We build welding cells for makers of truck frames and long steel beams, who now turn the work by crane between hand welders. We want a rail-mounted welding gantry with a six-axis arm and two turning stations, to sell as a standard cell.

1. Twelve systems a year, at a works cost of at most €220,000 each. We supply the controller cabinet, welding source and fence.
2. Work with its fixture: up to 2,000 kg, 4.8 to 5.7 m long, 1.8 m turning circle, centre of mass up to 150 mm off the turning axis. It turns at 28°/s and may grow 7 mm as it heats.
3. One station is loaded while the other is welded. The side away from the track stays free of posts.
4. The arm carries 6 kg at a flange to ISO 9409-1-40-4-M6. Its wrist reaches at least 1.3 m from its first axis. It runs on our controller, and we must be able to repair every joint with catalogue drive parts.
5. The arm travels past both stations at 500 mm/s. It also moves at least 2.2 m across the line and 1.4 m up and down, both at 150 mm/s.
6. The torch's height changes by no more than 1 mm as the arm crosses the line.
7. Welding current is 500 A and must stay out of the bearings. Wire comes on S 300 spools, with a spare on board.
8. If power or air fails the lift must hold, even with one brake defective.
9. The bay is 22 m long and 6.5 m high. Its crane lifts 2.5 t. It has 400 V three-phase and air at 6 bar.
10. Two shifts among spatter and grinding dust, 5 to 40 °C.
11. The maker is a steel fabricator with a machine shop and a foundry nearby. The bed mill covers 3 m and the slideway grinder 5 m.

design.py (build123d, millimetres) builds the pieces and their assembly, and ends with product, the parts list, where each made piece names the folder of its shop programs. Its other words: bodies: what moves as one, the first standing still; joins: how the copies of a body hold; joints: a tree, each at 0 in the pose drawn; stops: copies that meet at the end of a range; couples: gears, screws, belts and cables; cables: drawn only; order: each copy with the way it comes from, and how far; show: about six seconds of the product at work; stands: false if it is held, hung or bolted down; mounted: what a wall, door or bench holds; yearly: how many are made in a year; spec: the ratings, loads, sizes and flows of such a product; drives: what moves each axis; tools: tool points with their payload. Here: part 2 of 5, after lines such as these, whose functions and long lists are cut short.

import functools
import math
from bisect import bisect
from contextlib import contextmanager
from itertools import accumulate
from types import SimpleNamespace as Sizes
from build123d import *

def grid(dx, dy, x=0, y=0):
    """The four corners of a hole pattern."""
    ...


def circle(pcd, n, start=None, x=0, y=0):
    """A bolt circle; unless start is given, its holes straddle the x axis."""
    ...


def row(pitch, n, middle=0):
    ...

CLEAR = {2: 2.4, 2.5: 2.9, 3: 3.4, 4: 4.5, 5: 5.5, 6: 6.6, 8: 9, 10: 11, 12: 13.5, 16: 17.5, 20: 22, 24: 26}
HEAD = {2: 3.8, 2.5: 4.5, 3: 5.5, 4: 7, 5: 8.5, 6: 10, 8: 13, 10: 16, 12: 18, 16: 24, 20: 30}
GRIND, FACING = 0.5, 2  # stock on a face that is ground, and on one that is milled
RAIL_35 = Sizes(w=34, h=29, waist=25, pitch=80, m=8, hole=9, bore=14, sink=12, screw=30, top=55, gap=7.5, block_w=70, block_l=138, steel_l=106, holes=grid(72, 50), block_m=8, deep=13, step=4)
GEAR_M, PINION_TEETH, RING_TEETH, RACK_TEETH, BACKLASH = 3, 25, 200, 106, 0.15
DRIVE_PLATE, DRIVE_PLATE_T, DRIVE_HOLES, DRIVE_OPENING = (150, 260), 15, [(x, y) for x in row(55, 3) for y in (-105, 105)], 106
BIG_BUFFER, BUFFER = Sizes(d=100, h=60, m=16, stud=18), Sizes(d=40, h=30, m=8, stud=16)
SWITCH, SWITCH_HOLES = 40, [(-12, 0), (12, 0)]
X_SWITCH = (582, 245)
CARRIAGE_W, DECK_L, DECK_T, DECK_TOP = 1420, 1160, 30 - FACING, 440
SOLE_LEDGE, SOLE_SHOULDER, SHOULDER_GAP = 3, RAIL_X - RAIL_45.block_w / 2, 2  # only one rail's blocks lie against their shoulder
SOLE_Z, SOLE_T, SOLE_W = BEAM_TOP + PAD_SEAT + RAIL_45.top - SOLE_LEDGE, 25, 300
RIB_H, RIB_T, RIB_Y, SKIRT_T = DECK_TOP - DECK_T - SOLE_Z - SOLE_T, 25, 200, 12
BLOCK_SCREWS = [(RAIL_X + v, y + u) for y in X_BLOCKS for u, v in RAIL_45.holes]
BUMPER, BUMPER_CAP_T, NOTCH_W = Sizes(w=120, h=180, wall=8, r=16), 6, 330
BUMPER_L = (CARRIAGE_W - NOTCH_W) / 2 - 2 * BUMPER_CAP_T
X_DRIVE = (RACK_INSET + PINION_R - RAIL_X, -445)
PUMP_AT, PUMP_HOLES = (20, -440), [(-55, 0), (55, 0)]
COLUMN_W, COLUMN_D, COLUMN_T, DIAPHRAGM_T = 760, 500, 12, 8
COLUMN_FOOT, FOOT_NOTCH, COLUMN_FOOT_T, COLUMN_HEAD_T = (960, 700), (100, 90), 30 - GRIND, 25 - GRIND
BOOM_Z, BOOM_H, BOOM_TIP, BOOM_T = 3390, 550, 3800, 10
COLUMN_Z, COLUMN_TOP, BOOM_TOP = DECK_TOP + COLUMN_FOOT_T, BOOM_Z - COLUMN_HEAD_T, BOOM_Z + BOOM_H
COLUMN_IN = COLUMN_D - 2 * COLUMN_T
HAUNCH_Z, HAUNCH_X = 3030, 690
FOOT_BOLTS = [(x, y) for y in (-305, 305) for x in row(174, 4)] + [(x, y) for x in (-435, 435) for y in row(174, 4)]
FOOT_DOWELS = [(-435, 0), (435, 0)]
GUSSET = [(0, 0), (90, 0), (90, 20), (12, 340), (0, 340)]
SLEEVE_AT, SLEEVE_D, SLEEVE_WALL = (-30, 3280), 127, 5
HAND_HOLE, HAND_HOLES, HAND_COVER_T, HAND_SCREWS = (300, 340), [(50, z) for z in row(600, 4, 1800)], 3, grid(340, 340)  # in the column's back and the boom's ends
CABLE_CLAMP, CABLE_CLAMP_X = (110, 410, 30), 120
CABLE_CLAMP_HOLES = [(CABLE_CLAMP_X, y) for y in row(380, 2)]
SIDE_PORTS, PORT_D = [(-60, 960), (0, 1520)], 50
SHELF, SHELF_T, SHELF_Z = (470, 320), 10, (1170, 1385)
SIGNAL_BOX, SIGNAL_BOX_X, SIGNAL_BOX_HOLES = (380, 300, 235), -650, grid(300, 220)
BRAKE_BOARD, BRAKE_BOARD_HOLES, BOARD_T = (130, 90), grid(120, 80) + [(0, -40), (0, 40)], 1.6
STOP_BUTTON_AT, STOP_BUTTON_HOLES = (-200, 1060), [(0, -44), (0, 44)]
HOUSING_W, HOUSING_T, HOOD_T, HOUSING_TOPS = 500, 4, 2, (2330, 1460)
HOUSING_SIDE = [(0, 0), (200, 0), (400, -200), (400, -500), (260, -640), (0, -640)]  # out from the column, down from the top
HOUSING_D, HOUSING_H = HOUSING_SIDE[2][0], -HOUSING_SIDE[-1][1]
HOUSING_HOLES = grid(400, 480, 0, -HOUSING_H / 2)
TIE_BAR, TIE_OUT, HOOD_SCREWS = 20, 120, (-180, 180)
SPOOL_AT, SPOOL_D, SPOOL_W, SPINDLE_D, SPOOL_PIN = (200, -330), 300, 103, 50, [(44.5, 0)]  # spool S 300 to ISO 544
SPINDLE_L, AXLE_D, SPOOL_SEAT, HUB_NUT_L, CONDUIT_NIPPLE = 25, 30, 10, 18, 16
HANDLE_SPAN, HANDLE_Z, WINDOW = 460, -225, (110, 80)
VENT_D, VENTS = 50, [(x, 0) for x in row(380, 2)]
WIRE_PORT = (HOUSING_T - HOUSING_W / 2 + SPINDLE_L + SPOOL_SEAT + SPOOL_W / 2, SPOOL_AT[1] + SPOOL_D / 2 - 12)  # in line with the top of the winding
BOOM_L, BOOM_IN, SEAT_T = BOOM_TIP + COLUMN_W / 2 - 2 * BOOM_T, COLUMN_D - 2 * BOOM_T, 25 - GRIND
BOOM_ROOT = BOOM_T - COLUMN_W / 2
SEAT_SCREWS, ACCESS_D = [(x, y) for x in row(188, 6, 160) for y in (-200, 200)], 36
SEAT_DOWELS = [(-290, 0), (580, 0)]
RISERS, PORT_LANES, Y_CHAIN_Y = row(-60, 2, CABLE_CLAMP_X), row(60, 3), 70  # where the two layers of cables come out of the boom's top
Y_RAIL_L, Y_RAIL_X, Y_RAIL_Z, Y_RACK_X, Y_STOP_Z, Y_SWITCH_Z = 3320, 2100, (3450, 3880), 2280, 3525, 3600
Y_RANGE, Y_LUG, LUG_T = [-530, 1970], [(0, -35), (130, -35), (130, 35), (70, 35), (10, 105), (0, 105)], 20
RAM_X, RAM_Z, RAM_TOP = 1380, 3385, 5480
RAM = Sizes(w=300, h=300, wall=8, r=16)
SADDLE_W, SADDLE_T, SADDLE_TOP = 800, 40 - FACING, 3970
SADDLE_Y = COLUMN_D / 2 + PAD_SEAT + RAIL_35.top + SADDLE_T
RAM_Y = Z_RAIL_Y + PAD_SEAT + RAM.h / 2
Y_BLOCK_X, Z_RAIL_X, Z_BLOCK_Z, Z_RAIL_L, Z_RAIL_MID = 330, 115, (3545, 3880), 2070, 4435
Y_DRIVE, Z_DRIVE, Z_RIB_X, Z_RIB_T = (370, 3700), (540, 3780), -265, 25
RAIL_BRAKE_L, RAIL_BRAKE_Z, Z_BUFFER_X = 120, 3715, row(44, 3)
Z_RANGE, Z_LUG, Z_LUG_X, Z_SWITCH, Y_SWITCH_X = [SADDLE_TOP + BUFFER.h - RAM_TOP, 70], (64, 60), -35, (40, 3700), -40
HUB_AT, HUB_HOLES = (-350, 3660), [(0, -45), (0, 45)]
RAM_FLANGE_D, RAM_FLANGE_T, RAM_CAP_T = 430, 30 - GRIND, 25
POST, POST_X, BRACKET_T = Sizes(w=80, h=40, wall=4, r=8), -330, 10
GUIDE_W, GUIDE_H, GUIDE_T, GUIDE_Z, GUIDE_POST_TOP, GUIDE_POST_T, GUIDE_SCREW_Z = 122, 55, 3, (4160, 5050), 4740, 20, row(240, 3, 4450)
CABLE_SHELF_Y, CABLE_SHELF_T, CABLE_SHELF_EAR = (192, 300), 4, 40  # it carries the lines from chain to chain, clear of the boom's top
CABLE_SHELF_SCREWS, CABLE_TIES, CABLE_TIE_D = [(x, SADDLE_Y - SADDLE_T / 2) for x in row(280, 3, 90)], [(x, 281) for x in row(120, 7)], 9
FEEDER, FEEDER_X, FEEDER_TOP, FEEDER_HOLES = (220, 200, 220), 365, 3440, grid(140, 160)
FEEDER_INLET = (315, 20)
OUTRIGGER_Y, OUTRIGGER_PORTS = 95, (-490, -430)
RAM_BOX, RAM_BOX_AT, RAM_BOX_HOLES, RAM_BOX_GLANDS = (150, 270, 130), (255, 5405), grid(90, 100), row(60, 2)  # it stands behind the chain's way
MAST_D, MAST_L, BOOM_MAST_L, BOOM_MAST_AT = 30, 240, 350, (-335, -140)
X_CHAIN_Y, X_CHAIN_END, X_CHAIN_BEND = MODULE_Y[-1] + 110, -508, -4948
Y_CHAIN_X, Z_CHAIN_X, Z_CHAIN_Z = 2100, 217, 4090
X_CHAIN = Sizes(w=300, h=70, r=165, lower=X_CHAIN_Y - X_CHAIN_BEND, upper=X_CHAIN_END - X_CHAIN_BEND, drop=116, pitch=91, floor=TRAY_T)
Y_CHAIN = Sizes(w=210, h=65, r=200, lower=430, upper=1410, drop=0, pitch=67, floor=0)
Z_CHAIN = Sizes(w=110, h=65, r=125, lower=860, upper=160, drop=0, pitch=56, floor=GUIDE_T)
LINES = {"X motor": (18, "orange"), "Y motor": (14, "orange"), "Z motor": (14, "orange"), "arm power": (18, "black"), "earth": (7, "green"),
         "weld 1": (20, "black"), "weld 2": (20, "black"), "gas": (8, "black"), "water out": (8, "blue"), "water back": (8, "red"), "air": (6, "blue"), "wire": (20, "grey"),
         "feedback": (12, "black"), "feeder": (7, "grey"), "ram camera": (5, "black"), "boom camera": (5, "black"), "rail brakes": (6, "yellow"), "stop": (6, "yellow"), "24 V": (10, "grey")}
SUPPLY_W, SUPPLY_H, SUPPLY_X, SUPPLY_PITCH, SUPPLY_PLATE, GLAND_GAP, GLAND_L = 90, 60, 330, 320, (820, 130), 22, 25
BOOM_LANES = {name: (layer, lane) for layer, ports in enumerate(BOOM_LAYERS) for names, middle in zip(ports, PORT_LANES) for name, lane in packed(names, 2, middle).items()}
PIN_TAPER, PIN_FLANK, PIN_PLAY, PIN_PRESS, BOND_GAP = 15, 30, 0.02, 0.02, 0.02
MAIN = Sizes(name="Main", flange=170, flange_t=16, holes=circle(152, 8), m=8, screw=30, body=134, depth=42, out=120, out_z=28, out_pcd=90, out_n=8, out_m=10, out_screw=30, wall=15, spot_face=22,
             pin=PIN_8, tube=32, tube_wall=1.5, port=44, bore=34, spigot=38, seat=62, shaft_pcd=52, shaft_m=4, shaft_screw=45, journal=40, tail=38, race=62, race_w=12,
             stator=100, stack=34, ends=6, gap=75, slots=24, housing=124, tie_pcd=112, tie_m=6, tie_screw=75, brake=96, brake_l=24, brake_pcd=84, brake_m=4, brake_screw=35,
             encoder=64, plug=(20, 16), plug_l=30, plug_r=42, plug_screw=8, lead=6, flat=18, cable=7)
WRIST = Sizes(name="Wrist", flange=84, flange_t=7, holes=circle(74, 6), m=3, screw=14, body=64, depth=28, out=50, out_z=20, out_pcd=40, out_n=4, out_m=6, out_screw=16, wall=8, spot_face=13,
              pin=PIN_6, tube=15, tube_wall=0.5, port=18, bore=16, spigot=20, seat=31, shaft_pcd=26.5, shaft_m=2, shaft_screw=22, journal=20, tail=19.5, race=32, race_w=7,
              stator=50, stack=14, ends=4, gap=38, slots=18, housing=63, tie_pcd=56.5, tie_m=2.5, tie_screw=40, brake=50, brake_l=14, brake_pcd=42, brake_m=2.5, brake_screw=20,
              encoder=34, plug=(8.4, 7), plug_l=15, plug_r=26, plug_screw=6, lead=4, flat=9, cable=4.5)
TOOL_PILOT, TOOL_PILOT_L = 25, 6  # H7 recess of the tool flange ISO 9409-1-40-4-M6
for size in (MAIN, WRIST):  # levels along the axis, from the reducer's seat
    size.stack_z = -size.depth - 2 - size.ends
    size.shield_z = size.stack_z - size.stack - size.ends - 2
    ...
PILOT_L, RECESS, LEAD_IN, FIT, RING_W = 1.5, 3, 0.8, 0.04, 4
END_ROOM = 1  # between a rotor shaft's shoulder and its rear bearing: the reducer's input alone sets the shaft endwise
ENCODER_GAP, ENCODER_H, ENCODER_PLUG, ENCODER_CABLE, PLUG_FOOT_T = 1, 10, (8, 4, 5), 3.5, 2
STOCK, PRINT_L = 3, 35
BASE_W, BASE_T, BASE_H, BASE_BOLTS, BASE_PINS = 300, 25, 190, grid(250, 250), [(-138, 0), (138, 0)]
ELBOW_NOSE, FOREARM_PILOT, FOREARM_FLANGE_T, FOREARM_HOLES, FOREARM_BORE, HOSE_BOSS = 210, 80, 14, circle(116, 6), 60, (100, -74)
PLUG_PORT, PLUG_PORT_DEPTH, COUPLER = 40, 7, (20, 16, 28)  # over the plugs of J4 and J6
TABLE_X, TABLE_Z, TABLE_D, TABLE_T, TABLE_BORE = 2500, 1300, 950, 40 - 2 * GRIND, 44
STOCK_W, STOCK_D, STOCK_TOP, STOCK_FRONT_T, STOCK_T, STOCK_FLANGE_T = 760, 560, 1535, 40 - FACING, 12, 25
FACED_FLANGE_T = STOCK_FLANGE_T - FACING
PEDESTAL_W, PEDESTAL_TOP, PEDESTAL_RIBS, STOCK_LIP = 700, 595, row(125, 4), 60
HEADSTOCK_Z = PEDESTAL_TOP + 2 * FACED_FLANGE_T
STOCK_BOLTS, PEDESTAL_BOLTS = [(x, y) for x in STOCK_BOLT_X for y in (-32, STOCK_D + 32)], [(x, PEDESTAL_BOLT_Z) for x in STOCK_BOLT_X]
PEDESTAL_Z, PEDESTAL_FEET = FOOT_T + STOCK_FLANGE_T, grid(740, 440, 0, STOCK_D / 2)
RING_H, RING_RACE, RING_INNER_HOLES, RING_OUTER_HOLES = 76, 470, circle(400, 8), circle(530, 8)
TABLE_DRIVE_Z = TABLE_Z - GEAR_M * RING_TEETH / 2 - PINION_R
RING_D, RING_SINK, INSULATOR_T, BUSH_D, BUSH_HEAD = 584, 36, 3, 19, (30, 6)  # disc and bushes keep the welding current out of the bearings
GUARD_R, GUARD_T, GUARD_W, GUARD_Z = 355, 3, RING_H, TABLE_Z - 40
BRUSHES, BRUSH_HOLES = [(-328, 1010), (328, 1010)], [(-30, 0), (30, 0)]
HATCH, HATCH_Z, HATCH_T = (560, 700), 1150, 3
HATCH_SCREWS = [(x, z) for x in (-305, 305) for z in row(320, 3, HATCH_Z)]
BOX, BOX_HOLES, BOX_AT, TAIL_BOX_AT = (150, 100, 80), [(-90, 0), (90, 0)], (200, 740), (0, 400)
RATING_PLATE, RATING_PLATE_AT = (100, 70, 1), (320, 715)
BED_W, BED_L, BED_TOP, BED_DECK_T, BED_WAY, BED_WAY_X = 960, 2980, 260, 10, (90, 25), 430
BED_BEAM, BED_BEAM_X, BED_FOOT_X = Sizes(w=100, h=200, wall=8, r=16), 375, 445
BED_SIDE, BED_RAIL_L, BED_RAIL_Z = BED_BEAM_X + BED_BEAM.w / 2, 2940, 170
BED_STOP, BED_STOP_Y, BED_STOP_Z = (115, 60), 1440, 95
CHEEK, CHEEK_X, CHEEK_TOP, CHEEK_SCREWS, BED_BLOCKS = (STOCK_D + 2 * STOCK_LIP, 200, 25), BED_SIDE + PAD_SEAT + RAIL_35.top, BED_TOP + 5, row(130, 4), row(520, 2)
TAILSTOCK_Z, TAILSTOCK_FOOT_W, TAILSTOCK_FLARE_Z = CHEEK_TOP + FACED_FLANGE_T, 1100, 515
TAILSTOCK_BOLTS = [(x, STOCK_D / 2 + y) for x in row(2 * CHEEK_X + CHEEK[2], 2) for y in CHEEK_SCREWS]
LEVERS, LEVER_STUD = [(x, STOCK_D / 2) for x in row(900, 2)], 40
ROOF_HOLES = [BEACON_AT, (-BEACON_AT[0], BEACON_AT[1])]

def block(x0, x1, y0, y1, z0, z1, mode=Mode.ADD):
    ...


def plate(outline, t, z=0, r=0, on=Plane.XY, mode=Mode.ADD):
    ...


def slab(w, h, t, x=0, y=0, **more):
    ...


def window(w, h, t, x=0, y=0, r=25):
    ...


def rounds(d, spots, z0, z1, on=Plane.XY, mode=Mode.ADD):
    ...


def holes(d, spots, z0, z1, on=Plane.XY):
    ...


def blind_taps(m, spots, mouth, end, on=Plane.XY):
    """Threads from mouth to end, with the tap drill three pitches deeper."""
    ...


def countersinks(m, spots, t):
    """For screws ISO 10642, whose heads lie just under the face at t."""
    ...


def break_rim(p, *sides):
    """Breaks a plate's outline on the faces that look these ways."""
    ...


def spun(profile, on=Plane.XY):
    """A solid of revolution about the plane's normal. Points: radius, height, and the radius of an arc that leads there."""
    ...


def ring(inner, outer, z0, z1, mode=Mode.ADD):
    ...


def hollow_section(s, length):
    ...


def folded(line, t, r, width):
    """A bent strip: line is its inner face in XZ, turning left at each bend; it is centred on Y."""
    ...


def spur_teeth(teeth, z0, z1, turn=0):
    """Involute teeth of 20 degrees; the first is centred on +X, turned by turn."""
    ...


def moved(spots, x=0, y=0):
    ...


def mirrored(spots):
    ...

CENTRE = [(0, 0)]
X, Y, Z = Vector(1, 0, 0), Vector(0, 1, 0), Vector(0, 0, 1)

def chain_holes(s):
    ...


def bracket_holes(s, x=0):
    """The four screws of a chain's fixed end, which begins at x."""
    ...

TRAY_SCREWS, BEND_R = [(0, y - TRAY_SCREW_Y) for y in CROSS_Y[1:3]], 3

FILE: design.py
# ======== Carriage

def make_sole():
    with BuildPart() as p:
        slab(SOLE_W, DECK_L, SOLE_T, x=(CARRIAGE_W - SOLE_W) / 2)
        block(SOLE_SHOULDER, CARRIAGE_W / 2, -DECK_L / 2, DECK_L / 2, 0, SOLE_LEDGE, Mode.SUBTRACT)
        holes(CLEAR[10], BLOCK_SCREWS, 0, SOLE_T)
        holes(5, moved(SWITCH_HOLES, *X_SWITCH), 0, SOLE_T)
    return p.part


def make_drive_sole():
    with BuildPart() as p:
        slab(SOLE_W, DECK_L, SOLE_T, x=(SOLE_W - CARRIAGE_W) / 2)
        block(-CARRIAGE_W / 2, SHOULDER_GAP - SOLE_SHOULDER, -DECK_L / 2, DECK_L / 2, 0, SOLE_LEDGE, Mode.SUBTRACT)
        holes(CLEAR[10], mirrored(BLOCK_SCREWS), 0, SOLE_T)
        holes(DRIVE_OPENING, [X_DRIVE], 0, SOLE_T)
        holes(12, moved(DRIVE_HOLES, *X_DRIVE), 0, SOLE_T)
    return p.part


def make_carriage_rib():
    with BuildPart() as p:
        slab(CARRIAGE_W - 2 * SKIRT_T, RIB_H, RIB_T, y=RIB_H / 2)
        window(310, 130, RIB_T, y=RIB_H)  # cable way
    return p.part


def make_carriage_skirt():
    with BuildPart() as p:
        slab(DECK_L, RIB_H, SKIRT_T, y=RIB_H / 2)
    return p.part


def make_deck():
    with BuildPart() as p:
        slab(CARRIAGE_W, DECK_L, DECK_T)
        window(400, 240, DECK_T)
        window(DRIVE_PLATE[0] + 8, DRIVE_PLATE[1] + 50, DECK_T, X_DRIVE[0], X_DRIVE[1] - 20, r=14)
        holes(18, BLOCK_SCREWS + mirrored(BLOCK_SCREWS), 0, DECK_T)  # for the driver
        holes(24, FOOT_BOLTS, 0, DECK_T)
        holes(16, FOOT_DOWELS, 0, DECK_T)
        holes(8, moved(PUMP_HOLES, *PUMP_AT), 0, DECK_T)
        holes(CLEAR[6], [(v, X_CHAIN_Y - u) for u, v in chain_holes(X_CHAIN)], 0, DECK_T)
        holes(9, [(PUMP_AT[0] + x, PUMP_AT[1]) for x in (-200, 200)], 0, DECK_T)  # grease lines
        break_rim(p, Z, -Z)
    return p.part


def make_bumper():
    with BuildPart() as p:
        hollow_section(BUMPER, BUMPER_L)
        holes(6.6, [(0, BUMPER_L / 2)], 0, BUMPER.h, Plane.XZ)  # vent
    return p.part


def make_bumper_cap():
    with BuildPart() as p:
        slab(BUMPER.w, BUMPER.h, BUMPER_CAP_T, r=BUMPER.r)
    return p.part


def make_grease_pump():
    with BuildPart() as p:
        slab(136, 70, 8, r=8)
        add(spun([(0, 8), (34, 8), (34, 190), (44, 196), (44, 290), (38, 300), (0, 300)]))
        holes(CLEAR[8], PUMP_HOLES, 0, 8)
    return p.part


# ======== Column

def column_face():
    w = COLUMN_W / 2
    plate([(-w, COLUMN_Z), (w, COLUMN_Z), (w, HAUNCH_Z), (HAUNCH_X, COLUMN_TOP), (-w, COLUMN_TOP)], COLUMN_T)
    holes(SLEEVE_D + 0.4, [SLEEVE_AT], 0, COLUMN_T)


def hand_hole(x, y, t):
    window(*HAND_HOLE, t, x, y, r=60)
    holes(6, moved(HAND_SCREWS, x, y), 0, t)


def make_hand_cover():
    with BuildPart() as p:
        slab(HAND_HOLE[0] + 70, HAND_HOLE[1] + 40, HAND_COVER_T, r=15)
        holes(CLEAR[6], HAND_SCREWS, 0, HAND_COVER_T)
        break_rim(p, Z, -Z)
    return p.part


def make_column_back():
    with BuildPart() as p:
        column_face()
        for x, z in HAND_HOLES:
            hand_hole(x, z, COLUMN_T)
        break_rim(p, -Z)
    return p.part


def make_column_front():
    with BuildPart() as p:
        column_face()
        holes(8, [spot for z in HOUSING_TOPS for spot in moved(HOUSING_HOLES, 0, z)], 0, COLUMN_T)
        holes(16, [(WIRE_PORT[0], WIRE_PORT[1] + z) for z in HOUSING_TOPS], 0, COLUMN_T)
        break_rim(p, Z)
    return p.part


def make_column_wall_side():
    with BuildPart() as p:
        block(-COLUMN_IN / 2, COLUMN_IN / 2, COLUMN_Z, COLUMN_TOP, 0, COLUMN_T)
        holes(PORT_D, SIDE_PORTS, 0, COLUMN_T)
        holes(5, moved(STOP_BUTTON_HOLES, *STOP_BUTTON_AT), 0, COLUMN_T)
    return p.part


def make_column_pit_side():
    with BuildPart() as p:
        block(-COLUMN_IN / 2, COLUMN_IN / 2, COLUMN_Z, HAUNCH_Z, 0, COLUMN_T)
    return p.part


HAUNCH = Vector(HAUNCH_X - COLUMN_W / 2, 0, COLUMN_TOP - HAUNCH_Z)


def make_haunch_plate():
    with BuildPart() as p:
        block(0, round(HAUNCH.length) - COLUMN_T, -COLUMN_IN / 2, COLUMN_IN / 2, 0, COLUMN_T)
    return p.part


def make_column_diaphragm():
    with BuildPart() as p:
        slab(COLUMN_W - 2 * COLUMN_T, COLUMN_IN, DIAPHRAGM_T, r=40)
        window(520, 340, DIAPHRAGM_T, r=60)
        holes(6, CABLE_CLAMP_HOLES, 0, DIAPHRAGM_T)
    return p.part


def make_cable_clamp():
    """It carries the lines that rise in the column."""
    with BuildPart() as p:
        slab(*CABLE_CLAMP, CABLE_CLAMP_X, r=5)
        for name, (layer, lane) in BOOM_LANES.items():
            holes(LINES[name][0] + 0.2, [(RISERS[layer], Y_CHAIN_Y + lane)], 0, CABLE_CLAMP[2])
        holes(CLEAR[6], CABLE_CLAMP_HOLES, 0, CABLE_CLAMP[2])
    return p.part


def make_column_foot():
    with BuildPart() as p:
        slab(*COLUMN_FOOT, COLUMN_FOOT_T)
        for corner in grid(*COLUMN_FOOT):  # the travel drive lifts out past one of these
            window(*FOOT_NOTCH, COLUMN_FOOT_T, *corner, r=15)
        window(560, 320, COLUMN_FOOT_T, r=60)
        holes(CLEAR[24], FOOT_BOLTS, 0, COLUMN_FOOT_T)
        holes(16, FOOT_DOWELS, 0, COLUMN_FOOT_T)
        break_rim(p, Z)
    return p.part


def make_column_head():
    with BuildPart() as p:
        block(-COLUMN_W / 2, HAUNCH_X, -COLUMN_D / 2, COLUMN_D / 2, 0, COLUMN_HEAD_T)
        window(200, 330, COLUMN_HEAD_T, CABLE_CLAMP_X)
        holes(16, SEAT_DOWELS, 0, COLUMN_HEAD_T)
        holes(20, SEAT_SCREWS, 0, COLUMN_HEAD_T)
    return p.part


def make_gusset():
    with BuildPart() as p:
        plate(GUSSET, COLUMN_T)
    return p.part


def make_lifting_sleeve():
    with BuildPart() as p:
        ring(SLEEVE_D - 2 * SLEEVE_WALL, SLEEVE_D, 0, COLUMN_D)
    return p.part


def make_shelf():
    with BuildPart() as p:
        slab(*SHELF, SHELF_T, x=-(COLUMN_W + SHELF[0]) / 2)
        holes(6, moved(SIGNAL_BOX_HOLES, SIGNAL_BOX_X), 0, SHELF_T)
        break_rim(p, Z, -Z)
    return p.part


def make_shelf_cheek():
    with BuildPart() as p:
        plate([(0, 0), (-SHELF[0], 0), (-SHELF[0], -20), (0, -200)], SHELF_T)
    return p.part


LID_HOLES = grid(SIGNAL_BOX[0] - 20, SIGNAL_BOX[1] - 20)


def make_signal_box():
    w, d, h = SIGNAL_BOX
    with BuildPart() as p:
        slab(w, d, h, r=6)
        slab(w - 4, d - 4, h, z=2, r=4, mode=Mode.SUBTRACT)
        for x, y in LID_HOLES:
            slab(17, 17, 12, x, y, z=h - 12, r=4)
        rounds(7, BRAKE_BOARD_HOLES, 2, 14)
        holes(3, BRAKE_BOARD_HOLES, 4, 14)
        holes(6, LID_HOLES, h - 12, h)
        holes(CLEAR[6], SIGNAL_BOX_HOLES, 0, 2)
        holes(PORT_D, [(0, SIDE_PORTS[1][1] - SHELF_Z[1] - SHELF_T)], 0, w, Plane.YZ)
    return p.part


def make_signal_box_lid():
    with BuildPart() as p:
        slab(*SIGNAL_BOX[:2], 2, r=6)
        holes(CLEAR[6], LID_HOLES, 0, 2)
    return p.part


def make_brake_board():
    with BuildPart() as p:
        slab(*BRAKE_BOARD, BOARD_T)
        holes(3.2, BRAKE_BOARD_HOLES, 0, BOARD_T)
    return p.part


def make_stop_button():
    with BuildPart() as p:
        slab(40, 104, 4, r=6)
        slab(68, 68, 53, r=6)
        add(spun([(0, 53), (14, 53), (14, 72), (20, 74), (20, 84), (14, 90), (0, 90)]))
        holes(CLEAR[5], STOP_BUTTON_HOLES, 0, 4)
    return p.part


def grommet(d, t):
    r, lip = d / 2, d / 25
    with BuildPart() as p:
        add(spun([(r - 2, -t - 2), (r + lip, -t - 2), (r + lip, -t), (r, -t), (r, 0), (r + 3, 0), (r + 3, 2), (r - 2, 2)]))
    return p.part


def make_access_plug():
    r, grip = ACCESS_D / 2 - 0.1, BOOM_T + 0.2
    with BuildPart() as p:
        add(spun([(0, 0), (r - 1.4, 0), (r - 1.4, -grip - 3), (r - 0.5, -grip - 3), (r + 0.6, -grip), (r, -grip), (r, 0), (r + 3, 0), (r + 2, 1.5), (0, 1.5)]))
    return p.part


EARTH_LUG = (22, 0, 4)


def make_earth_stud():
    """With its ring lug and nut."""
    with BuildPart() as p:
        rounds(18, CENTRE, 0, 5)
        rounds(8, CENTRE, 0, 16)
        plate(circle(15, 6), 6.5, 5)
        block(0, EARTH_LUG[0], -4, 4, 3, 5)
    return p.part


# ======== Spool housings

def make_housing_back():
    with BuildPart() as p:
        slab(HOUSING_W - 2 * HOUSING_T, HOUSING_H, HOUSING_T, y=-HOUSING_H / 2)
        holes(CLEAR[8], HOUSING_HOLES, 0, HOUSING_T)
        holes(30, [WIRE_PORT], 0, HOUSING_T)
    return p.part


def make_housing_side():
    with BuildPart() as p:
        plate(HOUSING_SIDE, HOUSING_T, r=4)
    return p.part


def make_tie_bar():
    with BuildPart() as p:
        slab(HOUSING_W - 2 * HOUSING_T, TIE_BAR, TIE_BAR)
        holes(6, [(x, 0) for x in HOOD_SCREWS], 0, TIE_BAR)
    return p.part


def make_spindle():
    with BuildPart() as p:
        rounds(SPINDLE_D, CENTRE, 0, SPINDLE_L)
        holes(16, CENTRE, 0, SPINDLE_L)
    return p.part


HUB_L = SPOOL_SEAT + SPOOL_W + HUB_NUT_L


def make_hub_axle():
    """Its knob sets the spring of the friction brake inside the hub."""
    r = AXLE_D / 2
    with BuildPart() as p:
        add(spun([(0, -20), (8, -20), (8, 0), (r + 8, 0), (r + 8, 2), (r, 2), (r, HUB_L), (r + 5, HUB_L), (r + 5, HUB_L + 14), (0, HUB_L + 14)]))
    return p.part


def make_spool_hub():
    with BuildPart() as p:
        ring(AXLE_D + 0.2, 110, 2, SPOOL_SEAT)
        ring(AXLE_D + 0.2, SPINDLE_D, SPOOL_SEAT, HUB_L)
        rounds(10, SPOOL_PIN, SPOOL_SEAT, SPOOL_SEAT + 12)
    return p.part


def make_hub_nut():
    with BuildPart() as p:
        ring(SPINDLE_D, 84, 0, HUB_NUT_L)
        holes(20, circle(94, 6), 0, HUB_NUT_L)  # finger grips
    return p.part


HOOD_LINE = HOUSING_SIDE[::-1]
HOOD_SLOPE = Plane(((HOUSING_SIDE[1][0] + HOUSING_D) / 2, 0, HOUSING_SIDE[2][1] / 2), Y, X + Z)
HOOD_CHIN = Plane(((HOUSING_SIDE[4][0] + HOUSING_D) / 2, 0, (HOUSING_SIDE[3][1] - HOUSING_H) / 2), Y, X - Z)


def make_hood():
    with BuildPart() as p:
        folded(HOOD_LINE, HOOD_T, BEND_R, HOUSING_W)
        holes(7.5, [(TIE_OUT, y) for y in HOOD_SCREWS], -HOUSING_H - HOOD_T, HOOD_T)
        holes(CLEAR[6], [(y, HANDLE_Z) for y in row(HANDLE_SPAN, 2)], HOUSING_D, HOUSING_D + HOOD_T, Plane.YZ)
        slab(*WINDOW, HOOD_T, r=6, on=HOOD_SLOPE, mode=Mode.SUBTRACT)
        holes(VENT_D, VENTS, 0, HOOD_T, HOOD_CHIN)
        break_rim(p, Y, -Y)
    return p.part


def make_vent_plug():
    r, grip = VENT_D / 2 - 0.1, HOOD_T + 0.2
    with BuildPart() as p:
        add(spun([(0, 12), (r - 1.4, 12), (r - 1.4, -grip - 3), (r - 0.5, -grip - 3), (r + 0.6, -grip), (r, -grip), (r, 0), (r + 5, 0), (r + 3, 14), (0, 14)]))
        for y in row(8, 4):
            window(32, 3, 14, y=y, r=1)
    return p.part


def make_sight_pane():
    with BuildPart() as p:
        slab(WINDOW[0] + 30, WINDOW[1] + 30, 3, r=8)
    return p.part


def make_handle():
    with BuildPart() as p:
        rounds(20, [(0, 40)], -HOUSING_W / 2, HOUSING_W / 2, Plane.YZ)
        rounds(14, [(x, 0) for x in row(HANDLE_SPAN, 2)], 0, 40)
        holes(6, [(x, 0) for x in row(HANDLE_SPAN, 2)], 0, 14)
    return p.part


def make_conduit_gland():
    """The wire is live back to its spool, and must not touch the earthed column."""
    with BuildPart() as p:
        plate(circle(24, 6), 22)
        rounds(16, CENTRE, -COLUMN_T, 0)
        rounds(12, CENTRE, -COLUMN_T - CONDUIT_NIPPLE, 0)
        holes(3, CENTRE, -COLUMN_T - CONDUIT_NIPPLE, 22)
    return p.part


def make_wire_spool():
    with BuildPart() as p:
        ring(SPINDLE_D + 0.5, SPOOL_D, 0, SPOOL_W)
        ring(SPOOL_D - 24, SPOOL_D, 6, SPOOL_W - 6, Mode.SUBTRACT)
        holes(10.5, SPOOL_PIN, 0, 15)
    return p.part


# ======== Boom, of wide flats to DIN 59200

def make_boom_web():
    with BuildPart() as p:
        block(BOOM_ROOT, BOOM_ROOT + BOOM_L, 0, BOOM_H, 0, BOOM_T)
    return p.part


BOOM_PORTS = [(x, Y_CHAIN_Y + lane) for x in RISERS for lane in PORT_LANES]


def make_boom_top():
    with BuildPart() as p:
        block(BOOM_ROOT, BOOM_ROOT + BOOM_L, -BOOM_IN / 2, BOOM_IN / 2, 0, BOOM_T)
        holes(ACCESS_D, SEAT_SCREWS, 0, BOOM_T)
        holes(PORT_D, BOOM_PORTS, 0, BOOM_T)
        holes(6, moved(bracket_holes(Y_CHAIN), Y_CHAIN_X, Y_CHAIN_Y), 0, BOOM_T)
    return p.part


def make_boom_bottom():
    with BuildPart() as p:
        block(HAUNCH_X, BOOM_ROOT + BOOM_L, -BOOM_IN / 2, BOOM_IN / 2, 0, BOOM_T)
    return p.part


def make_boom_seat():
    with BuildPart() as p:
        block(BOOM_ROOT, HAUNCH_X, -BOOM_IN / 2, BOOM_IN / 2, 0, SEAT_T)
        window(200, 330, SEAT_T, CABLE_CLAMP_X)
        holes(16, SEAT_DOWELS, 0, SEAT_T)
        holes(CLEAR[20], SEAT_SCREWS, 0, SEAT_T)
    return p.part


def make_boom_diaphragm():
    """It stops short of the top flange, which is in tension."""
    with BuildPart() as p:
        h = BOOM_H - BOOM_T - SEAT_T
        slab(BOOM_IN, h, DIAPHRAGM_T, y=h / 2, r=40)
        window(280, 310, DIAPHRAGM_T, y=h / 2, r=60)
    return p.part


def make_boom_end():
    with BuildPart() as p:
        slab(COLUMN_D, BOOM_H, BOOM_T, y=BOOM_H / 2)
        hand_hole(0, BOOM_H / 2, BOOM_T)
    return p.part


Y_BUFFER_OUT = SADDLE_Y - SADDLE_T / 2 - COLUMN_D / 2


def make_boom_stop():
    with BuildPart() as p:
        plate(Y_LUG, LUG_T)
        holes(BUFFER.m, [(Y_BUFFER_OUT, 0)], 0, LUG_T)
    return p.part


def mast(length):
    with BuildPart() as p:
        rounds(MAST_D, CENTRE, 0, length)
        blind_taps(12, CENTRE, length, length - 24)
    return p.part


def make_boom_mast():
    return mast(BOOM_MAST_L)


def make_ram_mast():
    return mast(MAST_L)


CAMERA_PLUG = (55, 0, 0)


def make_camera():
    """On a swivel head"""
    with BuildPart() as p:
        rounds(12, CENTRE, -20, 0)
        rounds(36, CENTRE, 0, 60)
        slab(76, 50, 84, *CAMERA_PLUG[:2], r=10)
        rounds(38, [(0, 45)], CAMERA_PLUG[0], 102, Plane.YZ)
    return p.part


# ======== Saddle

Y_BLOCK_SCREWS = [(x + u, z + v) for x in (-Y_BLOCK_X, Y_BLOCK_X) for z in Y_RAIL_Z for u, v in RAIL_35.holes]
Z_BLOCK_SCREWS = [(x + v, z + u) for x in (-Z_RAIL_X, Z_RAIL_X) for z in (*Z_BLOCK_Z, RAIL_BRAKE_Z) for u, v in RAIL_35.holes]
Z_BLOCK_SEATS = [row(RAIL_35.block_w + 2 * SHOULDER_GAP, 2, x) for x in (-Z_RAIL_X, Z_RAIL_X + SHOULDER_GAP)]


def make_saddle():
    with BuildPart() as p:
        block(-SADDLE_W / 2, SADDLE_W / 2, BOOM_Z, SADDLE_TOP, 0, SADDLE_T)
        slab(*DRIVE_PLATE, SADDLE_T, *Y_DRIVE)
        for edges in Z_BLOCK_SEATS:
            block(*edges, BOOM_Z, SADDLE_TOP, 0, FACING, Mode.SUBTRACT)
        holes(DRIVE_OPENING, [Y_DRIVE], 0, SADDLE_T)
        holes(12, moved(DRIVE_HOLES, *Y_DRIVE), 0, SADDLE_T)
        holes(CLEAR[8], Y_BLOCK_SCREWS + Z_BLOCK_SCREWS, 0, SADDLE_T)
        blind_taps(5, moved(SWITCH_HOLES, *Z_SWITCH) + moved(HUB_HOLES, *HUB_AT), 0, 14)
        blind_taps(5, moved(SWITCH_HOLES, Y_SWITCH_X, Y_SWITCH_Z), SADDLE_T, SADDLE_T - 14)
        holes(14, [(-190, Y_SWITCH_Z)], 0, SADDLE_T)  # switch lead
        blind_taps(BUFFER.m, [(x, SADDLE_T / 2) for x in Z_BUFFER_X], -SADDLE_TOP, 20 - SADDLE_TOP, Plane.XZ)
        blind_taps(6, [(x, SADDLE_Y - y) for x, y in CABLE_SHELF_SCREWS], -SADDLE_TOP, 12 - SADDLE_TOP, Plane.XZ)
    return p.part


def make_cable_shelf():
    """The lines are tied down through its holes and round its edges."""
    (near, far), w, ear, tip = CABLE_SHELF_Y, SADDLE_W / 2, CABLE_SHELF_EAR / 2, SADDLE_Y - 4
    ears = [corner for x, _ in CABLE_SHELF_SCREWS for corner in ((x - ear, far), (x - ear, tip), (x + ear, tip), (x + ear, far))]
    with BuildPart() as p:
        plate([(w, far), (w, near), (-w, near), (-w, far), *ears], CABLE_SHELF_T, r=4)
        holes(CLEAR[6], CABLE_SHELF_SCREWS, 0, CABLE_SHELF_T)
        holes(CABLE_TIE_D, CABLE_TIES, 0, CABLE_SHELF_T)
        break_rim(p, Z, -Z)
    return p.part


def make_lift_bracket():
    with BuildPart() as p:
        reach = Z_DRIVE[0] + DRIVE_PLATE[0] / 2 + 5
        plate([(SADDLE_Y, BOOM_Z + 40), (SADDLE_Y + 50, BOOM_Z + 40), (reach, Z_DRIVE[1] - 150), (reach, SADDLE_TOP - 20), (SADDLE_Y, SADDLE_TOP - 20)], Z_RIB_T)
        holes(DRIVE_OPENING, [Z_DRIVE], 0, Z_RIB_T)
        holes(12, moved(DRIVE_HOLES, *Z_DRIVE), 0, Z_RIB_T)
        holes(22, [(SADDLE_Y + 25, HUB_AT[1])], 0, Z_RIB_T)  # switch leads
    return p.part


POST_TOP = BOOM_TOP + Y_CHAIN.h + 2 * Y_CHAIN.r


def make_chain_post():
    with BuildPart() as p:
        hollow_section(POST, POST_TOP - SADDLE_TOP)
        holes(6.6, [(0, 40)], -POST.h, 0, Plane.XZ)  # vent
    return p.part


def make_chain_arm():
    near = Y_CHAIN_Y - Y_CHAIN.w / 2 - 10
    with BuildPart() as p:
        plate([(POST_X - 50, near), (POST_X + 125, near), (POST_X + 125, near + Y_CHAIN.w + 20), (POST_X + 50, SADDLE_Y + 10), (POST_X - 50, SADDLE_Y + 10)], BRACKET_T, r=8)
        holes(CLEAR[6], moved(chain_holes(Y_CHAIN), Y_CHAIN_X - RAM_X, Y_CHAIN_Y), 0, BRACKET_T)
    return p.part


def make_guide_post():
    with BuildPart() as p:
        block(Z_CHAIN_X - 84, Z_CHAIN_X + 84, SADDLE_TOP, GUIDE_POST_TOP, 0, GUIDE_POST_T)
        window(92, 190, GUIDE_POST_T, Z_CHAIN_X, SADDLE_TOP, r=12)
        holes(4, [(Z_CHAIN_X, z) for z in GUIDE_SCREW_Z], 0, GUIDE_POST_T)
        holes(6, [(Z_CHAIN_X + x, z) for z, x in bracket_holes(Z_CHAIN, Z_CHAIN_Z)], 0, GUIDE_POST_T)
    return p.part


GUIDE_SCREWS = [(0, z - sum(GUIDE_Z) / 2) for z in GUIDE_SCREW_Z]
GUIDE_LINE = [(GUIDE_T - GUIDE_W / 2, GUIDE_H), (GUIDE_T - GUIDE_W / 2, GUIDE_T), (GUIDE_W / 2 - GUIDE_T, GUIDE_T), (GUIDE_W / 2 - GUIDE_T, GUIDE_H)]


def make_chain_guide():
    with BuildPart() as p:
        folded(GUIDE_LINE, GUIDE_T, BEND_R, GUIDE_Z[1] - GUIDE_Z[0])
        countersinks(4, GUIDE_SCREWS, GUIDE_T)
    return p.part


def make_saddle_stop():
    with BuildPart() as p:
        slab(*Z_LUG, LUG_T, x=Z_LUG[0] / 2)
        holes(BUFFER.m, [(Z_LUG[0] - 24, 0)], 0, LUG_T)
    return p.part


def make_sensor_hub():
    with BuildPart() as p:
        slab(30, 106, 4, r=5)
        slab(50, 70, 40, r=5)
        holes(CLEAR[5], HUB_HOLES, 0, 4)
    return p.part


# ======== Ram

def make_ram_tube():
    with BuildPart() as p:
        hollow_section(RAM, RAM_TOP - RAM_Z)
    return p.part


def make_ram_flange():
    with BuildPart() as p:
        ring(160, RAM_FLANGE_D, 0, RAM_FLANGE_T)
        holes(16, BASE_BOLTS, 0, RAM_FLANGE_T)
        holes(10, [(y, x) for x, y in BASE_PINS], 0, RAM_FLANGE_T)
    return p.part


def make_ram_cap():
    with BuildPart() as p:
        slab(RAM.w, RAM.h, RAM_CAP_T, r=RAM.r)
        block(-68, 68, SADDLE_Y - SADDLE_T - RAM_Y, 0, 0, RAM_CAP_T)  # tongue that lands on the saddle's buffers
    return p.part


CHAIN_LUG_Z = Z_CHAIN_Z + Z_CHAIN.lower - Z_CHAIN.upper + Z_CHAIN.pitch / 2


def make_chain_lug():
    with BuildPart() as p:
        tip = Z_CHAIN_X + Z_CHAIN.w / 2 + 8
        plate([(RAM.w / 2, -60), (tip, -30), (tip, 30), (RAM.w / 2, 60)], BRACKET_T)
        holes(CLEAR[6], [(Z_CHAIN_X + v, Z_CHAIN_Z + u - CHAIN_LUG_Z) for u, v in chain_holes(Z_CHAIN)], 0, BRACKET_T)
    return p.part


def make_feeder_bracket():
    with BuildPart() as p:
        block(RAM.w / 2, FEEDER_X + FEEDER[0] / 2, -FEEDER[1] / 2, FEEDER[1] / 2, 0, BRACKET_T)
        holes(CLEAR[8], moved(FEEDER_HOLES, FEEDER_X), 0, BRACKET_T)
        window(100, 70, BRACKET_T, *FEEDER_INLET, r=10)
    return p.part


def make_outrigger():
    with BuildPart() as p:
        block(OUTRIGGER_PORTS[0] - 40, -RAM.w / 2, -38, 38, 0, BRACKET_T)
        holes(PORT_D, [(x, 0) for x in OUTRIGGER_PORTS], 0, BRACKET_T)
    return p.part


def make_wire_feeder():
    w, d, h = FEEDER
    with BuildPart() as p:
        plate([(-w / 2, 0), (w / 2, 0), (w / 2, -h), (0, -h), (-w / 2, 70 - h)], d, -d / 2, r=14, on=Plane.XZ)
        rounds(90, [(10, -h / 2)], 0, d / 2 + 30, Plane.XZ)  # feed motor
        rounds(44, [(10, -h / 2)], -d / 2 - 30, 0, Plane.XZ)  # torch socket
        holes(8, FEEDER_HOLES, -14, 0)
    return p.part


def make_box_plate():
    with BuildPart() as p:
        slab(270, 130, BRACKET_T, -70, r=8)
        holes(CLEAR[6], RAM_BOX_HOLES, 0, BRACKET_T)
    return p.part

def make_ram_box():
    w, h, deep = RAM_BOX
    with BuildPart() as p:
        slab(w, h, deep, r=10)
        slab(w + 6, h + 6, 14, z=deep - 14, r=13)
        for x in RAM_BOX_GLANDS:
            plate(circle(24, 6, 0, x, deep / 4), h + 2 * GLAND_L, -h / 2 - GLAND_L, on=Plane.XZ)
        holes(6, RAM_BOX_HOLES, 0, 12)
    return p.part


# ======== Positioners

def stock_outline(z0, flared):
    w, f = STOCK_W / 2, TAILSTOCK_FOOT_W / 2 - 10
    side = ([(f, z0), (f, z0 + 40), (w, TAILSTOCK_FLARE_Z)] if flared else [(w, z0)]) + [(w, STOCK_TOP)]
    return side + mirrored(side)[::-1]


def stock_front(z0, flared):
    plate(stock_outline(z0, flared), STOCK_FRONT_T)
    if not flared:
        rounds(2 * GUARD_R + 24, [(0, GUARD_Z)], 0, STOCK_FRONT_T)  # closes the gear's guard from behind
    holes(280, [(0, TABLE_Z)], 0, STOCK_FRONT_T)
    holes(CLEAR[16], moved(RING_INNER_HOLES, 0, TABLE_Z), 0, STOCK_FRONT_T)


def box_port(middle):
    holes(70, [middle], 0, STOCK_T)
    holes(6, moved(BOX_HOLES, *middle), 0, STOCK_T)


def stock_back(z0, flared):
    with BuildPart() as p:
        plate(stock_outline(z0, flared), STOCK_T)
        window(*HATCH, STOCK_T, y=HATCH_Z)
        holes(6, HATCH_SCREWS, 0, STOCK_T)
        if flared:
            box_port(TAIL_BOX_AT)
        break_rim(p, Z, -Z)
    return p.part


def stock_side(z0, ported):
    with BuildPart() as p:
        block(STOCK_FRONT_T, STOCK_D - STOCK_T, z0, STOCK_TOP - STOCK_T, 0, STOCK_T)
        if ported:
            box_port(BOX_AT)
    return p.part


def stock_flange(width, t, *patterns):
    with BuildPart() as p:
        slab(width, STOCK_D + 2 * STOCK_LIP, t, y=STOCK_D / 2, r=15)
        window(560, 380, t, y=STOCK_D / 2, r=50)
        for d, spots in patterns:
            holes(d, spots, 0, t)
        break_rim(p, Z, -Z)
    return p.part


def make_headstock_front():
    with BuildPart() as p:
        stock_front(HEADSTOCK_Z, False)
        holes(DRIVE_OPENING, [(0, TABLE_DRIVE_Z)], 0, STOCK_FRONT_T)
        holes(12, [(y, TABLE_DRIVE_Z + x) for x, y in DRIVE_HOLES], 0, STOCK_FRONT_T)
        holes(22, BRUSHES, 0, STOCK_FRONT_T)
        blind_taps(8, [spot for at in BRUSHES for spot in moved(BRUSH_HOLES, *at)], STOCK_FRONT_T, STOCK_FRONT_T - 16)
        break_rim(p, Z, -Z)
    return p.part


def make_tailstock_front():
    with BuildPart() as p:
        stock_front(TAILSTOCK_Z, True)
        break_rim(p, Z, -Z)
    return p.part


def make_headstock_back():
    return stock_back(HEADSTOCK_Z, False)


def make_tailstock_back():
    return stock_back(TAILSTOCK_Z, True)


def make_headstock_side():
    return stock_side(HEADSTOCK_Z, False)


def make_headstock_port_side():
    return stock_side(HEADSTOCK_Z, True)


def make_tailstock_side():
    return stock_side(TAILSTOCK_Z, False)


def make_stock_roof():
    with BuildPart() as p:
        block(-STOCK_W / 2, STOCK_W / 2, STOCK_FRONT_T, STOCK_D - STOCK_T, 0, STOCK_T)
        holes(20, ROOF_HOLES, 0, STOCK_T)  # each takes a lifting eye or the beacon
    return p.part


def make_lifting_eye():
    with BuildPart() as p:
        add(spun([(0, -30), (10, -30), (10, 0), (20, 0), (20, 8), (14, 14), (0, 14)]))
        with Locations(Plane.YZ.location * Pos(0, 37)):
            Torus(28, 8)
    return p.part


def make_rating_plate():
    with BuildPart() as p:
        slab(*RATING_PLATE, r=4)
    return p.part


def make_hatch_cover():
    with BuildPart() as p:
        slab(HATCH[0] + 90, HATCH[1] + 50, HATCH_T, y=HATCH_Z, r=15)
        holes(CLEAR[6], HATCH_SCREWS, 0, HATCH_T)
        break_rim(p, Z, -Z)
    return p.part


def make_headstock_foot():
    return stock_flange(STOCK_W + 30, FACED_FLANGE_T, (CLEAR[16], STOCK_BOLTS))


def make_pedestal_head():
    return stock_flange(STOCK_W + 30, FACED_FLANGE_T, (16, STOCK_BOLTS))


def make_pedestal_base():
    return stock_flange(STOCK_W + 30, STOCK_FLANGE_T)


def make_tailstock_foot():
    return stock_flange(TAILSTOCK_FOOT_W, FACED_FLANGE_T, (CLEAR[12], TAILSTOCK_BOLTS), (16, LEVERS))


def make_pedestal_face():
    with BuildPart() as p:
        block(-PEDESTAL_W / 2, PEDESTAL_W / 2, PEDESTAL_Z, PEDESTAL_TOP, 0, STOCK_T)
        holes(16, PEDESTAL_BOLTS, 0, STOCK_T)
    return p.part


def make_pedestal_side():
    with BuildPart() as p:
        block(STOCK_T, STOCK_D - STOCK_T, PEDESTAL_Z, PEDESTAL_TOP, 0, STOCK_T)
    return p.part


def make_pedestal_rib():
    with BuildPart() as p:
        block(12 - STOCK_LIP, 0, PEDESTAL_Z, PEDESTAL_TOP, 0, STOCK_T)
    return p.part


def make_faceplate():
    """Its face is left blank, to be drilled for the user's fixture."""
    with BuildPart() as p:
        ring(TABLE_BORE, TABLE_D, 0, TABLE_T)
        blind_taps(16, RING_OUTER_HOLES, 0, 25)
        break_rim(p, Z, -Z)
    return p.part


def make_tail_faceplate():
    return make_faceplate()


def race_line(play):
    r = RING_RACE / 2 + play
    return [(r - 12, 18), (r, 30), (r - 12, 42)]


def make_slewing_inner_ring():
    with BuildPart() as p:
        add(spun([(175, 0), (RING_RACE / 2 - 12, 0), *race_line(0), (RING_RACE / 2 - 12, 60), (175, 60)]))
        holes(16, RING_INNER_HOLES, 0, 30)
    return p.part


def slewing_outer_ring(geared):
    with BuildPart() as p:
        rounds(RING_D, CENTRE, 10, RING_H)
        if geared:
            spur_teeth(RING_TEETH, 22, 53, 180 / RING_TEETH)
        add(spun([(0, 0), (RING_RACE / 2 - 11.9, 0), *race_line(0.1), (RING_RACE / 2 - 11.9, RING_H), (0, RING_H)]), mode=Mode.SUBTRACT)
        holes(BUSH_D + 0.5, RING_OUTER_HOLES, 10, RING_H)
        holes(BUSH_HEAD[0] + 4, RING_OUTER_HOLES, 10, RING_SINK)
    return p.part


def make_insulating_disc():
    with BuildPart() as p:
        ring(RING_RACE - 30, RING_D + 10, 0, INSULATOR_T)
        holes(CLEAR[16], RING_OUTER_HOLES, 0, INSULATOR_T)
    return p.part


def make_insulating_bush():
    with BuildPart() as p:
        ring(16.5, BUSH_HEAD[0], -BUSH_HEAD[1], 0)
        ring(16.5, BUSH_D, 0, RING_H - RING_SINK - 0.5)
    return p.part


def make_gear_guard():
    """A band all round the ring's teeth and the pinion; it ends 3 short of the faceplate."""
    with BuildPart() as p:
        ring(2 * GUARD_R, 2 * (GUARD_R + GUARD_T), 0, GUARD_W)
    return p.part


def make_earth_brush():
    with BuildPart() as p:
        slab(84, 44, 8, r=6)
        slab(40, 40, RING_H - 14, r=4)
        slab(32, 25, RING_H + INSULATOR_T)
        holes(CLEAR[8], BRUSH_HOLES, 0, 8)
    return p.part


def make_beacon_pole():
    with BuildPart() as p:
        add(spun([(0, -STOCK_T), (10, -STOCK_T), (10, 0), (32, 0), (32, 12), (16, 24), (16, 270), (25, 280), (25, 300), (0, 300)]))
    return p.part


def make_beacon_lamp():
    with BuildPart() as p:
        rounds(50, CENTRE, 300, 470)
        fillet(p.edges().sort_by(Axis.Z)[-1], 10)
    return p.part


def make_bed_beam():
    with BuildPart() as p:
        hollow_section(BED_BEAM, BED_L - 2 * BED_DECK_T)
    return p.part


def make_bed_deck():
    with BuildPart() as p:
        slab(BED_W, BED_L, BED_DECK_T)
        break_rim(p, Z, -Z)
    return p.part


def make_bed_end():
    with BuildPart() as p:
        slab(2 * BED_BEAM_X + BED_BEAM.w, BED_BEAM.h, BED_DECK_T)
        holes(11, [(-BED_BEAM_X, -70), (BED_BEAM_X, -70)], 0, BED_DECK_T)  # vents
        break_rim(p, Z, -Z)
    return p.part


def make_bed_way():
    """The tailstock's clamps bear on it."""
    with BuildPart() as p:
        slab(BED_L, *BED_WAY)
    return p.part


BED_BUFFER_OUT = CHEEK_X + CHEEK[2] / 2 - BED_SIDE
BED_BLOCK_SCREWS = [spot for x in BED_BLOCKS for spot in moved(RAIL_35.holes, x, BED_RAIL_Z)]


def make_bed_stop():
    with BuildPart() as p:
        slab(*BED_STOP, LUG_T, BED_STOP[0] / 2)
        holes(BUFFER.m, [(BED_BUFFER_OUT, 0)], 0, LUG_T)
    return p.part


def make_tailstock_cheek():
    with BuildPart() as p:
        slab(*CHEEK, y=CHEEK_TOP - CHEEK[1] / 2)
        holes(CLEAR[8], BED_BLOCK_SCREWS, 0, CHEEK[2])
        blind_taps(12, [(x, CHEEK[2] / 2) for x in CHEEK_SCREWS], -CHEEK_TOP, 22 - CHEEK_TOP, Plane.XZ)
    return p.part


def make_clamp_lever():
    with BuildPart() as p:
        add(spun([(0, -LEVER_STUD), (6, -LEVER_STUD), (8, 2 - LEVER_STUD), (8, 0), (13, 0), (13, 18), (16, 20), (16, 48), (0, 50)]))
        plate([(0, 28), (110, 62), (110, 74), (0, 46)], 16, -8, r=3, on=Plane.XZ)
    return p.part


# ======== Joint modules. Z is the joint's axis, from the reducer's seat toward its output

def reducer_case(s):
    """Outer ring of the output bearing and ring gear, with the lip seal under its rim."""
    r, o, pilot = s.body / 2, s.out / 2 + 0.05, s.stator / 2 - 1.2
    with BuildPart() as p:
        add(spun([(s.seat / 2 + 0.05, -s.depth - PILOT_L), (pilot, -s.depth - PILOT_L), (pilot, -s.depth), (r - 0.5, -s.depth), (r, 0.5 - s.depth), (r, 0), (s.flange / 2, 0),
                  (s.flange / 2, s.flange_t), (r, s.flange_t), (r, s.out_z - RECESS - 1), (o, s.out_z - RECESS - 1), (o, 8.05), (o + 3, 5), (o, 1.95), (o, -8.1), (s.seat / 2 + 0.05, -8.1)]))
        holes(CLEAR[s.m], s.holes, 0, s.flange_t)
        holes(s.tie_m, s.ties, -s.depth, 14 - s.depth)
    return p.part


def reducer_output(s):
    o = s.out / 2
    with BuildPart() as p:
        add(spun([(s.tube / 2 + 0.03, -8), (o, -8), (o, 2), (o + 2.95, 5), (o, 8), (o, s.out_z - 0.5), (o - 0.5, s.out_z), (s.tube / 2 - s.tube_wall, s.out_z),
                  (s.tube / 2 - s.tube_wall, s.out_z - 2), (s.tube / 2 + 0.03, s.out_z - 2)]))
        holes(s.out_m, s.out_holes, s.out_z - 1.8 * s.out_m, s.out_z)
        holes(s.pin.d, s.pin_hole, s.out_z - s.pin.head - 1, s.out_z)  # H7
    return p.part


def make_tool_flange():
    """The last reducer's output is closed, and has the faces of ISO 9409-1-40-4-M6."""
    s = WRIST
    with BuildPart() as p:
        add(reducer_output(s))
        rounds(TOOL_PILOT, CENTRE, s.out_z - TOOL_PILOT_L - 3, s.out_z)
        seat_bore(TOOL_PILOT, TOOL_PILOT_L, Plane.XY.offset(s.out_z))
    return p.part


def reducer_input(s):
    with BuildPart() as p:
        ring(s.bore, s.seat, s.input_z, -8.5)
        holes(s.spigot + FIT, CENTRE, s.input_z, s.input_z + 3)
        holes(s.shaft_m, s.shaft_holes, s.input_z, s.input_z + 9)
    return p.part


def motor_housing_profile(s):
    r, bore, lip, c = s.housing / 2, (s.stator + FIT) / 2, s.stator / 2 - 1.2 + FIT / 2, 0.4
    return [(bore + c, s.shield_z), (r - c, s.shield_z), (r, s.shield_z + c), (r, -s.depth - c), (r - c, -s.depth), (lip + c, -s.depth), (lip, -s.depth - c),
            (lip, s.stack_z), (bore, s.stack_z), (bore, s.shield_z + c)]


def motor_housing(s):
    with BuildPart() as p:
        add(spun(motor_housing_profile(s)))
        holes(CLEAR[s.tie_m], s.ties, s.shield_z, -s.depth)
    return p.part


def end_shield_profile(s):
    r, pilot, seat, top, c = s.housing / 2, s.stator / 2, s.race / 2 - 0.005, s.shield_z + PILOT_L, 0.4  # bearing seat M7
    return [(seat - 1.5, s.brake_z), (r - c, s.brake_z), (r, s.brake_z + c), (r, s.shield_z), (pilot, s.shield_z), (pilot, top - c), (pilot - c, top), (seat + c, top),
            (seat, top - c), (seat, s.shield_z - s.race_w), (seat - 1.5, s.shield_z - s.race_w)]


def end_shield(s):
    with BuildPart() as p:
        add(spun(end_shield_profile(s)))
        holes(CLEAR[s.tie_m], s.ties, s.brake_z, s.shield_z)
        holes(s.brake_m, s.brake_holes, s.brake_z, s.shield_z + PILOT_L)
        holes(s.lead + 0.5, s.lead_hole, s.brake_z, s.shield_z + PILOT_L)
    return p.part


def rotor_shaft_profile(s):
    """From the tail: encoder ring and brake hub, bonded bearing journal, rotor seat, collar, spigot."""
    end, top, c = s.back_z - RING_W, s.input_z + 2.5, 0.4
    tail, journal, seat, rear = s.tail / 2, (s.journal - BOND_GAP) / 2, (s.seat - FIT) / 2, s.stack_z - s.stack
    return [(s.bore / 2, end), (tail - c, end), (tail, end + c), (tail, s.brake_z - 1), (journal, s.brake_z - 1 + journal - tail), (journal, s.shield_z + END_ROOM),
            (journal + 1, s.shield_z + END_ROOM), (journal + 1, rear), (seat - c, rear), (seat, rear + c), (seat, s.stack_z), (seat + 1.5, s.stack_z), (seat + 1.5, s.input_z),
            (s.spigot / 2, s.input_z), (s.spigot / 2, top - c), (s.spigot / 2 - c, top), (s.bore / 2, top)]


def rotor_shaft(s):
    with BuildPart() as p:
        add(spun(rotor_shaft_profile(s)))
        holes(CLEAR[s.shaft_m], s.shaft_holes, s.stack_z - s.stack, s.input_z)
        block(-s.tail, s.tail, -s.tail, -s.flat, s.back_z - RING_W, s.brake_z - 1, Mode.SUBTRACT)  # drives the brake's hub
    return p.part


def guard_tube(s):
    with BuildPart() as p:
        ring(s.tube - 2 * s.tube_wall, s.tube, s.back_z - ENCODER_H + 2, s.out_z - 2)
    return p.part


def make_main_motor_housing():
    return motor_housing(MAIN)


def make_wrist_motor_housing():
    return motor_housing(WRIST)


def make_main_end_shield():
    return end_shield(MAIN)


def make_wrist_end_shield():
    return end_shield(WRIST)


def make_main_rotor_shaft():
    return rotor_shaft(MAIN)


def make_wrist_rotor_shaft():
    return rotor_shaft(WRIST)


def make_main_guard_tube():
    return guard_tube(MAIN)


def make_wrist_guard_tube():
    return guard_tube(WRIST)


def eased_ring(inner, outer, z0, z1, c=0.3):
    a, b = inner / 2, outer / 2
    add(spun([(a + c, z0), (b - c, z0), (b, z0 + c), (b, z1 - c), (b - c, z1), (a + c, z1), (a, z1 - c), (a, z0 + c)]))


def stator(s):
    with BuildPart() as p:
        eased_ring(s.gap, s.stator, s.stack_z - s.stack, s.stack_z)
        with Locations((0, 0, s.stack_z - s.stack / 2)), PolarLocations(s.gap / 2, s.slots):
            Box(2, 1.2, s.stack, mode=Mode.SUBTRACT)
        eased_ring(s.gap + 2.6, s.stator - 4, s.stack_z - s.stack - s.ends, s.stack_z + s.ends, s.ends / 4)
    return p.part


def rotor(s):
    with BuildPart() as p:
        eased_ring(s.seat, s.gap - 1.2, s.stack_z - s.stack, s.stack_z)
    return p.part


def bearing_ring(s, inner):
    split = s.journal + (s.race - s.journal) / 3
    with BuildPart() as p:
        eased_ring(*((s.journal, split) if inner else (split + 0.1, s.race)), s.shield_z - s.race_w, s.shield_z)
    return p.part


def brake_body(s):
    with BuildPart() as p:
        ring(s.tail + 9, s.brake, s.back_z, s.brake_z)
        holes(s.brake * 0.72 + 1, CENTRE, s.brake_z - 5, s.brake_z - 2)
        holes(CLEAR[s.brake_m], s.brake_holes, s.back_z, s.brake_z)
        holes(s.lead + 0.5, s.lead_hole, s.back_z, s.brake_z)
        holes(2, s.encoder_holes, s.back_z, s.back_z + 6)
        holes(s.brake_m, s.plug_hole, s.back_z, s.back_z + 7)
    return p.part


def brake_disc(s):
    with BuildPart() as p:
        ring(s.tail + FIT, s.tail + 8, s.back_z, s.brake_z - 1)
        block(-s.tail / 4, s.tail / 4, -s.tail / 2 - 1, -s.flat - FIT / 2, s.back_z, s.brake_z - 1)
        ring(s.tail + 4, s.brake * 0.72, s.brake_z - 4.9, s.brake_z - 2.1)
    return p.part


def encoder_ring(s):
    with BuildPart() as p:
        ring(s.tail + FIT, s.encoder - 1, s.back_z - RING_W, s.back_z - 1)
        ring(s.tail + FIT, s.tail + 6, s.back_z - 1, s.back_z)
        block(-s.tail / 4, s.tail / 4, -s.tail / 2 - 1, -s.flat - FIT / 2, s.back_z - RING_W, s.back_z)
    return p.part


def encoder_head(s):
    """It scans the whole ring, and stands on two feet; its lead's plug is drawn with it."""
    back, face = s.back_z - ENCODER_H, s.back_z - RING_W - ENCODER_GAP
    with BuildPart() as p:
        ring(s.tail + 2, s.encoder, back, face)
        rounds(10, s.encoder_holes, back, face)
        rounds(5, s.encoder_holes, face, s.back_z)
        rounds(16, [s.encoder_plug], back, face)
        slab(*ENCODER_PLUG, *s.encoder_plug, z=back - ENCODER_PLUG[2])
        holes(CLEAR[2], s.encoder_holes, back, s.back_z)
    return p.part


def lead_sleeve(s):
    with BuildPart() as p:
        ring(s.lead, s.lead + 0.5 - FIT, s.brake_z, s.shield_z + PILOT_L)
    return p.part


def motor_plug(s):
    """Socket and plug for the three phases, earth and the brake."""
    with BuildPart() as p:
        slab(*s.plug, s.plug_l, y=s.plug_r, z=s.back_z - s.plug_l, r=1)
        with BuildSketch(Plane.XY.offset(s.back_z)):
            SlotCenterPoint((Vector(s.plug_hole[0]) + Y * s.plug_r) / 2, s.plug_hole[0], HEAD[s.brake_m] + 1)
        extrude(amount=-PLUG_FOOT_T)
        holes(CLEAR[s.brake_m], s.plug_hole, s.back_z - PLUG_FOOT_T, s.back_z)
    return p.part


def make_lead_coupler():
    """Four keyed sockets with their plugs, where the leads of J5 and J6 are parted."""
    w, h, length = COUPLER
    with BuildPart() as p:
        slab(w, length, h, z=(FOREARM_BORE - h) / 2, r=2)
        rounds(6, CENTRE, -7, FOREARM_BORE / 2)
    return p.part


# ======== Arm castings: each gives its outside with stock, the room inside it, and the core's prints

def boss(d, z0, z1, on):
    """A drafted pad whose top, at z1, is d across."""
    return spun([(0, z0), (d / 2 + (z1 - z0) * 0.04, z0), (d / 2, z1), (0, z1)], on)


def core_print(d, depth, on):
    """An opening d across, from depth below a machined face out to its tapered print."""
    return spun([(0, -depth), (d / 2, -depth), (d / 2, STOCK), (d / 2 - 3, STOCK + PRINT_L), (0, STOCK + PRINT_L)], on)
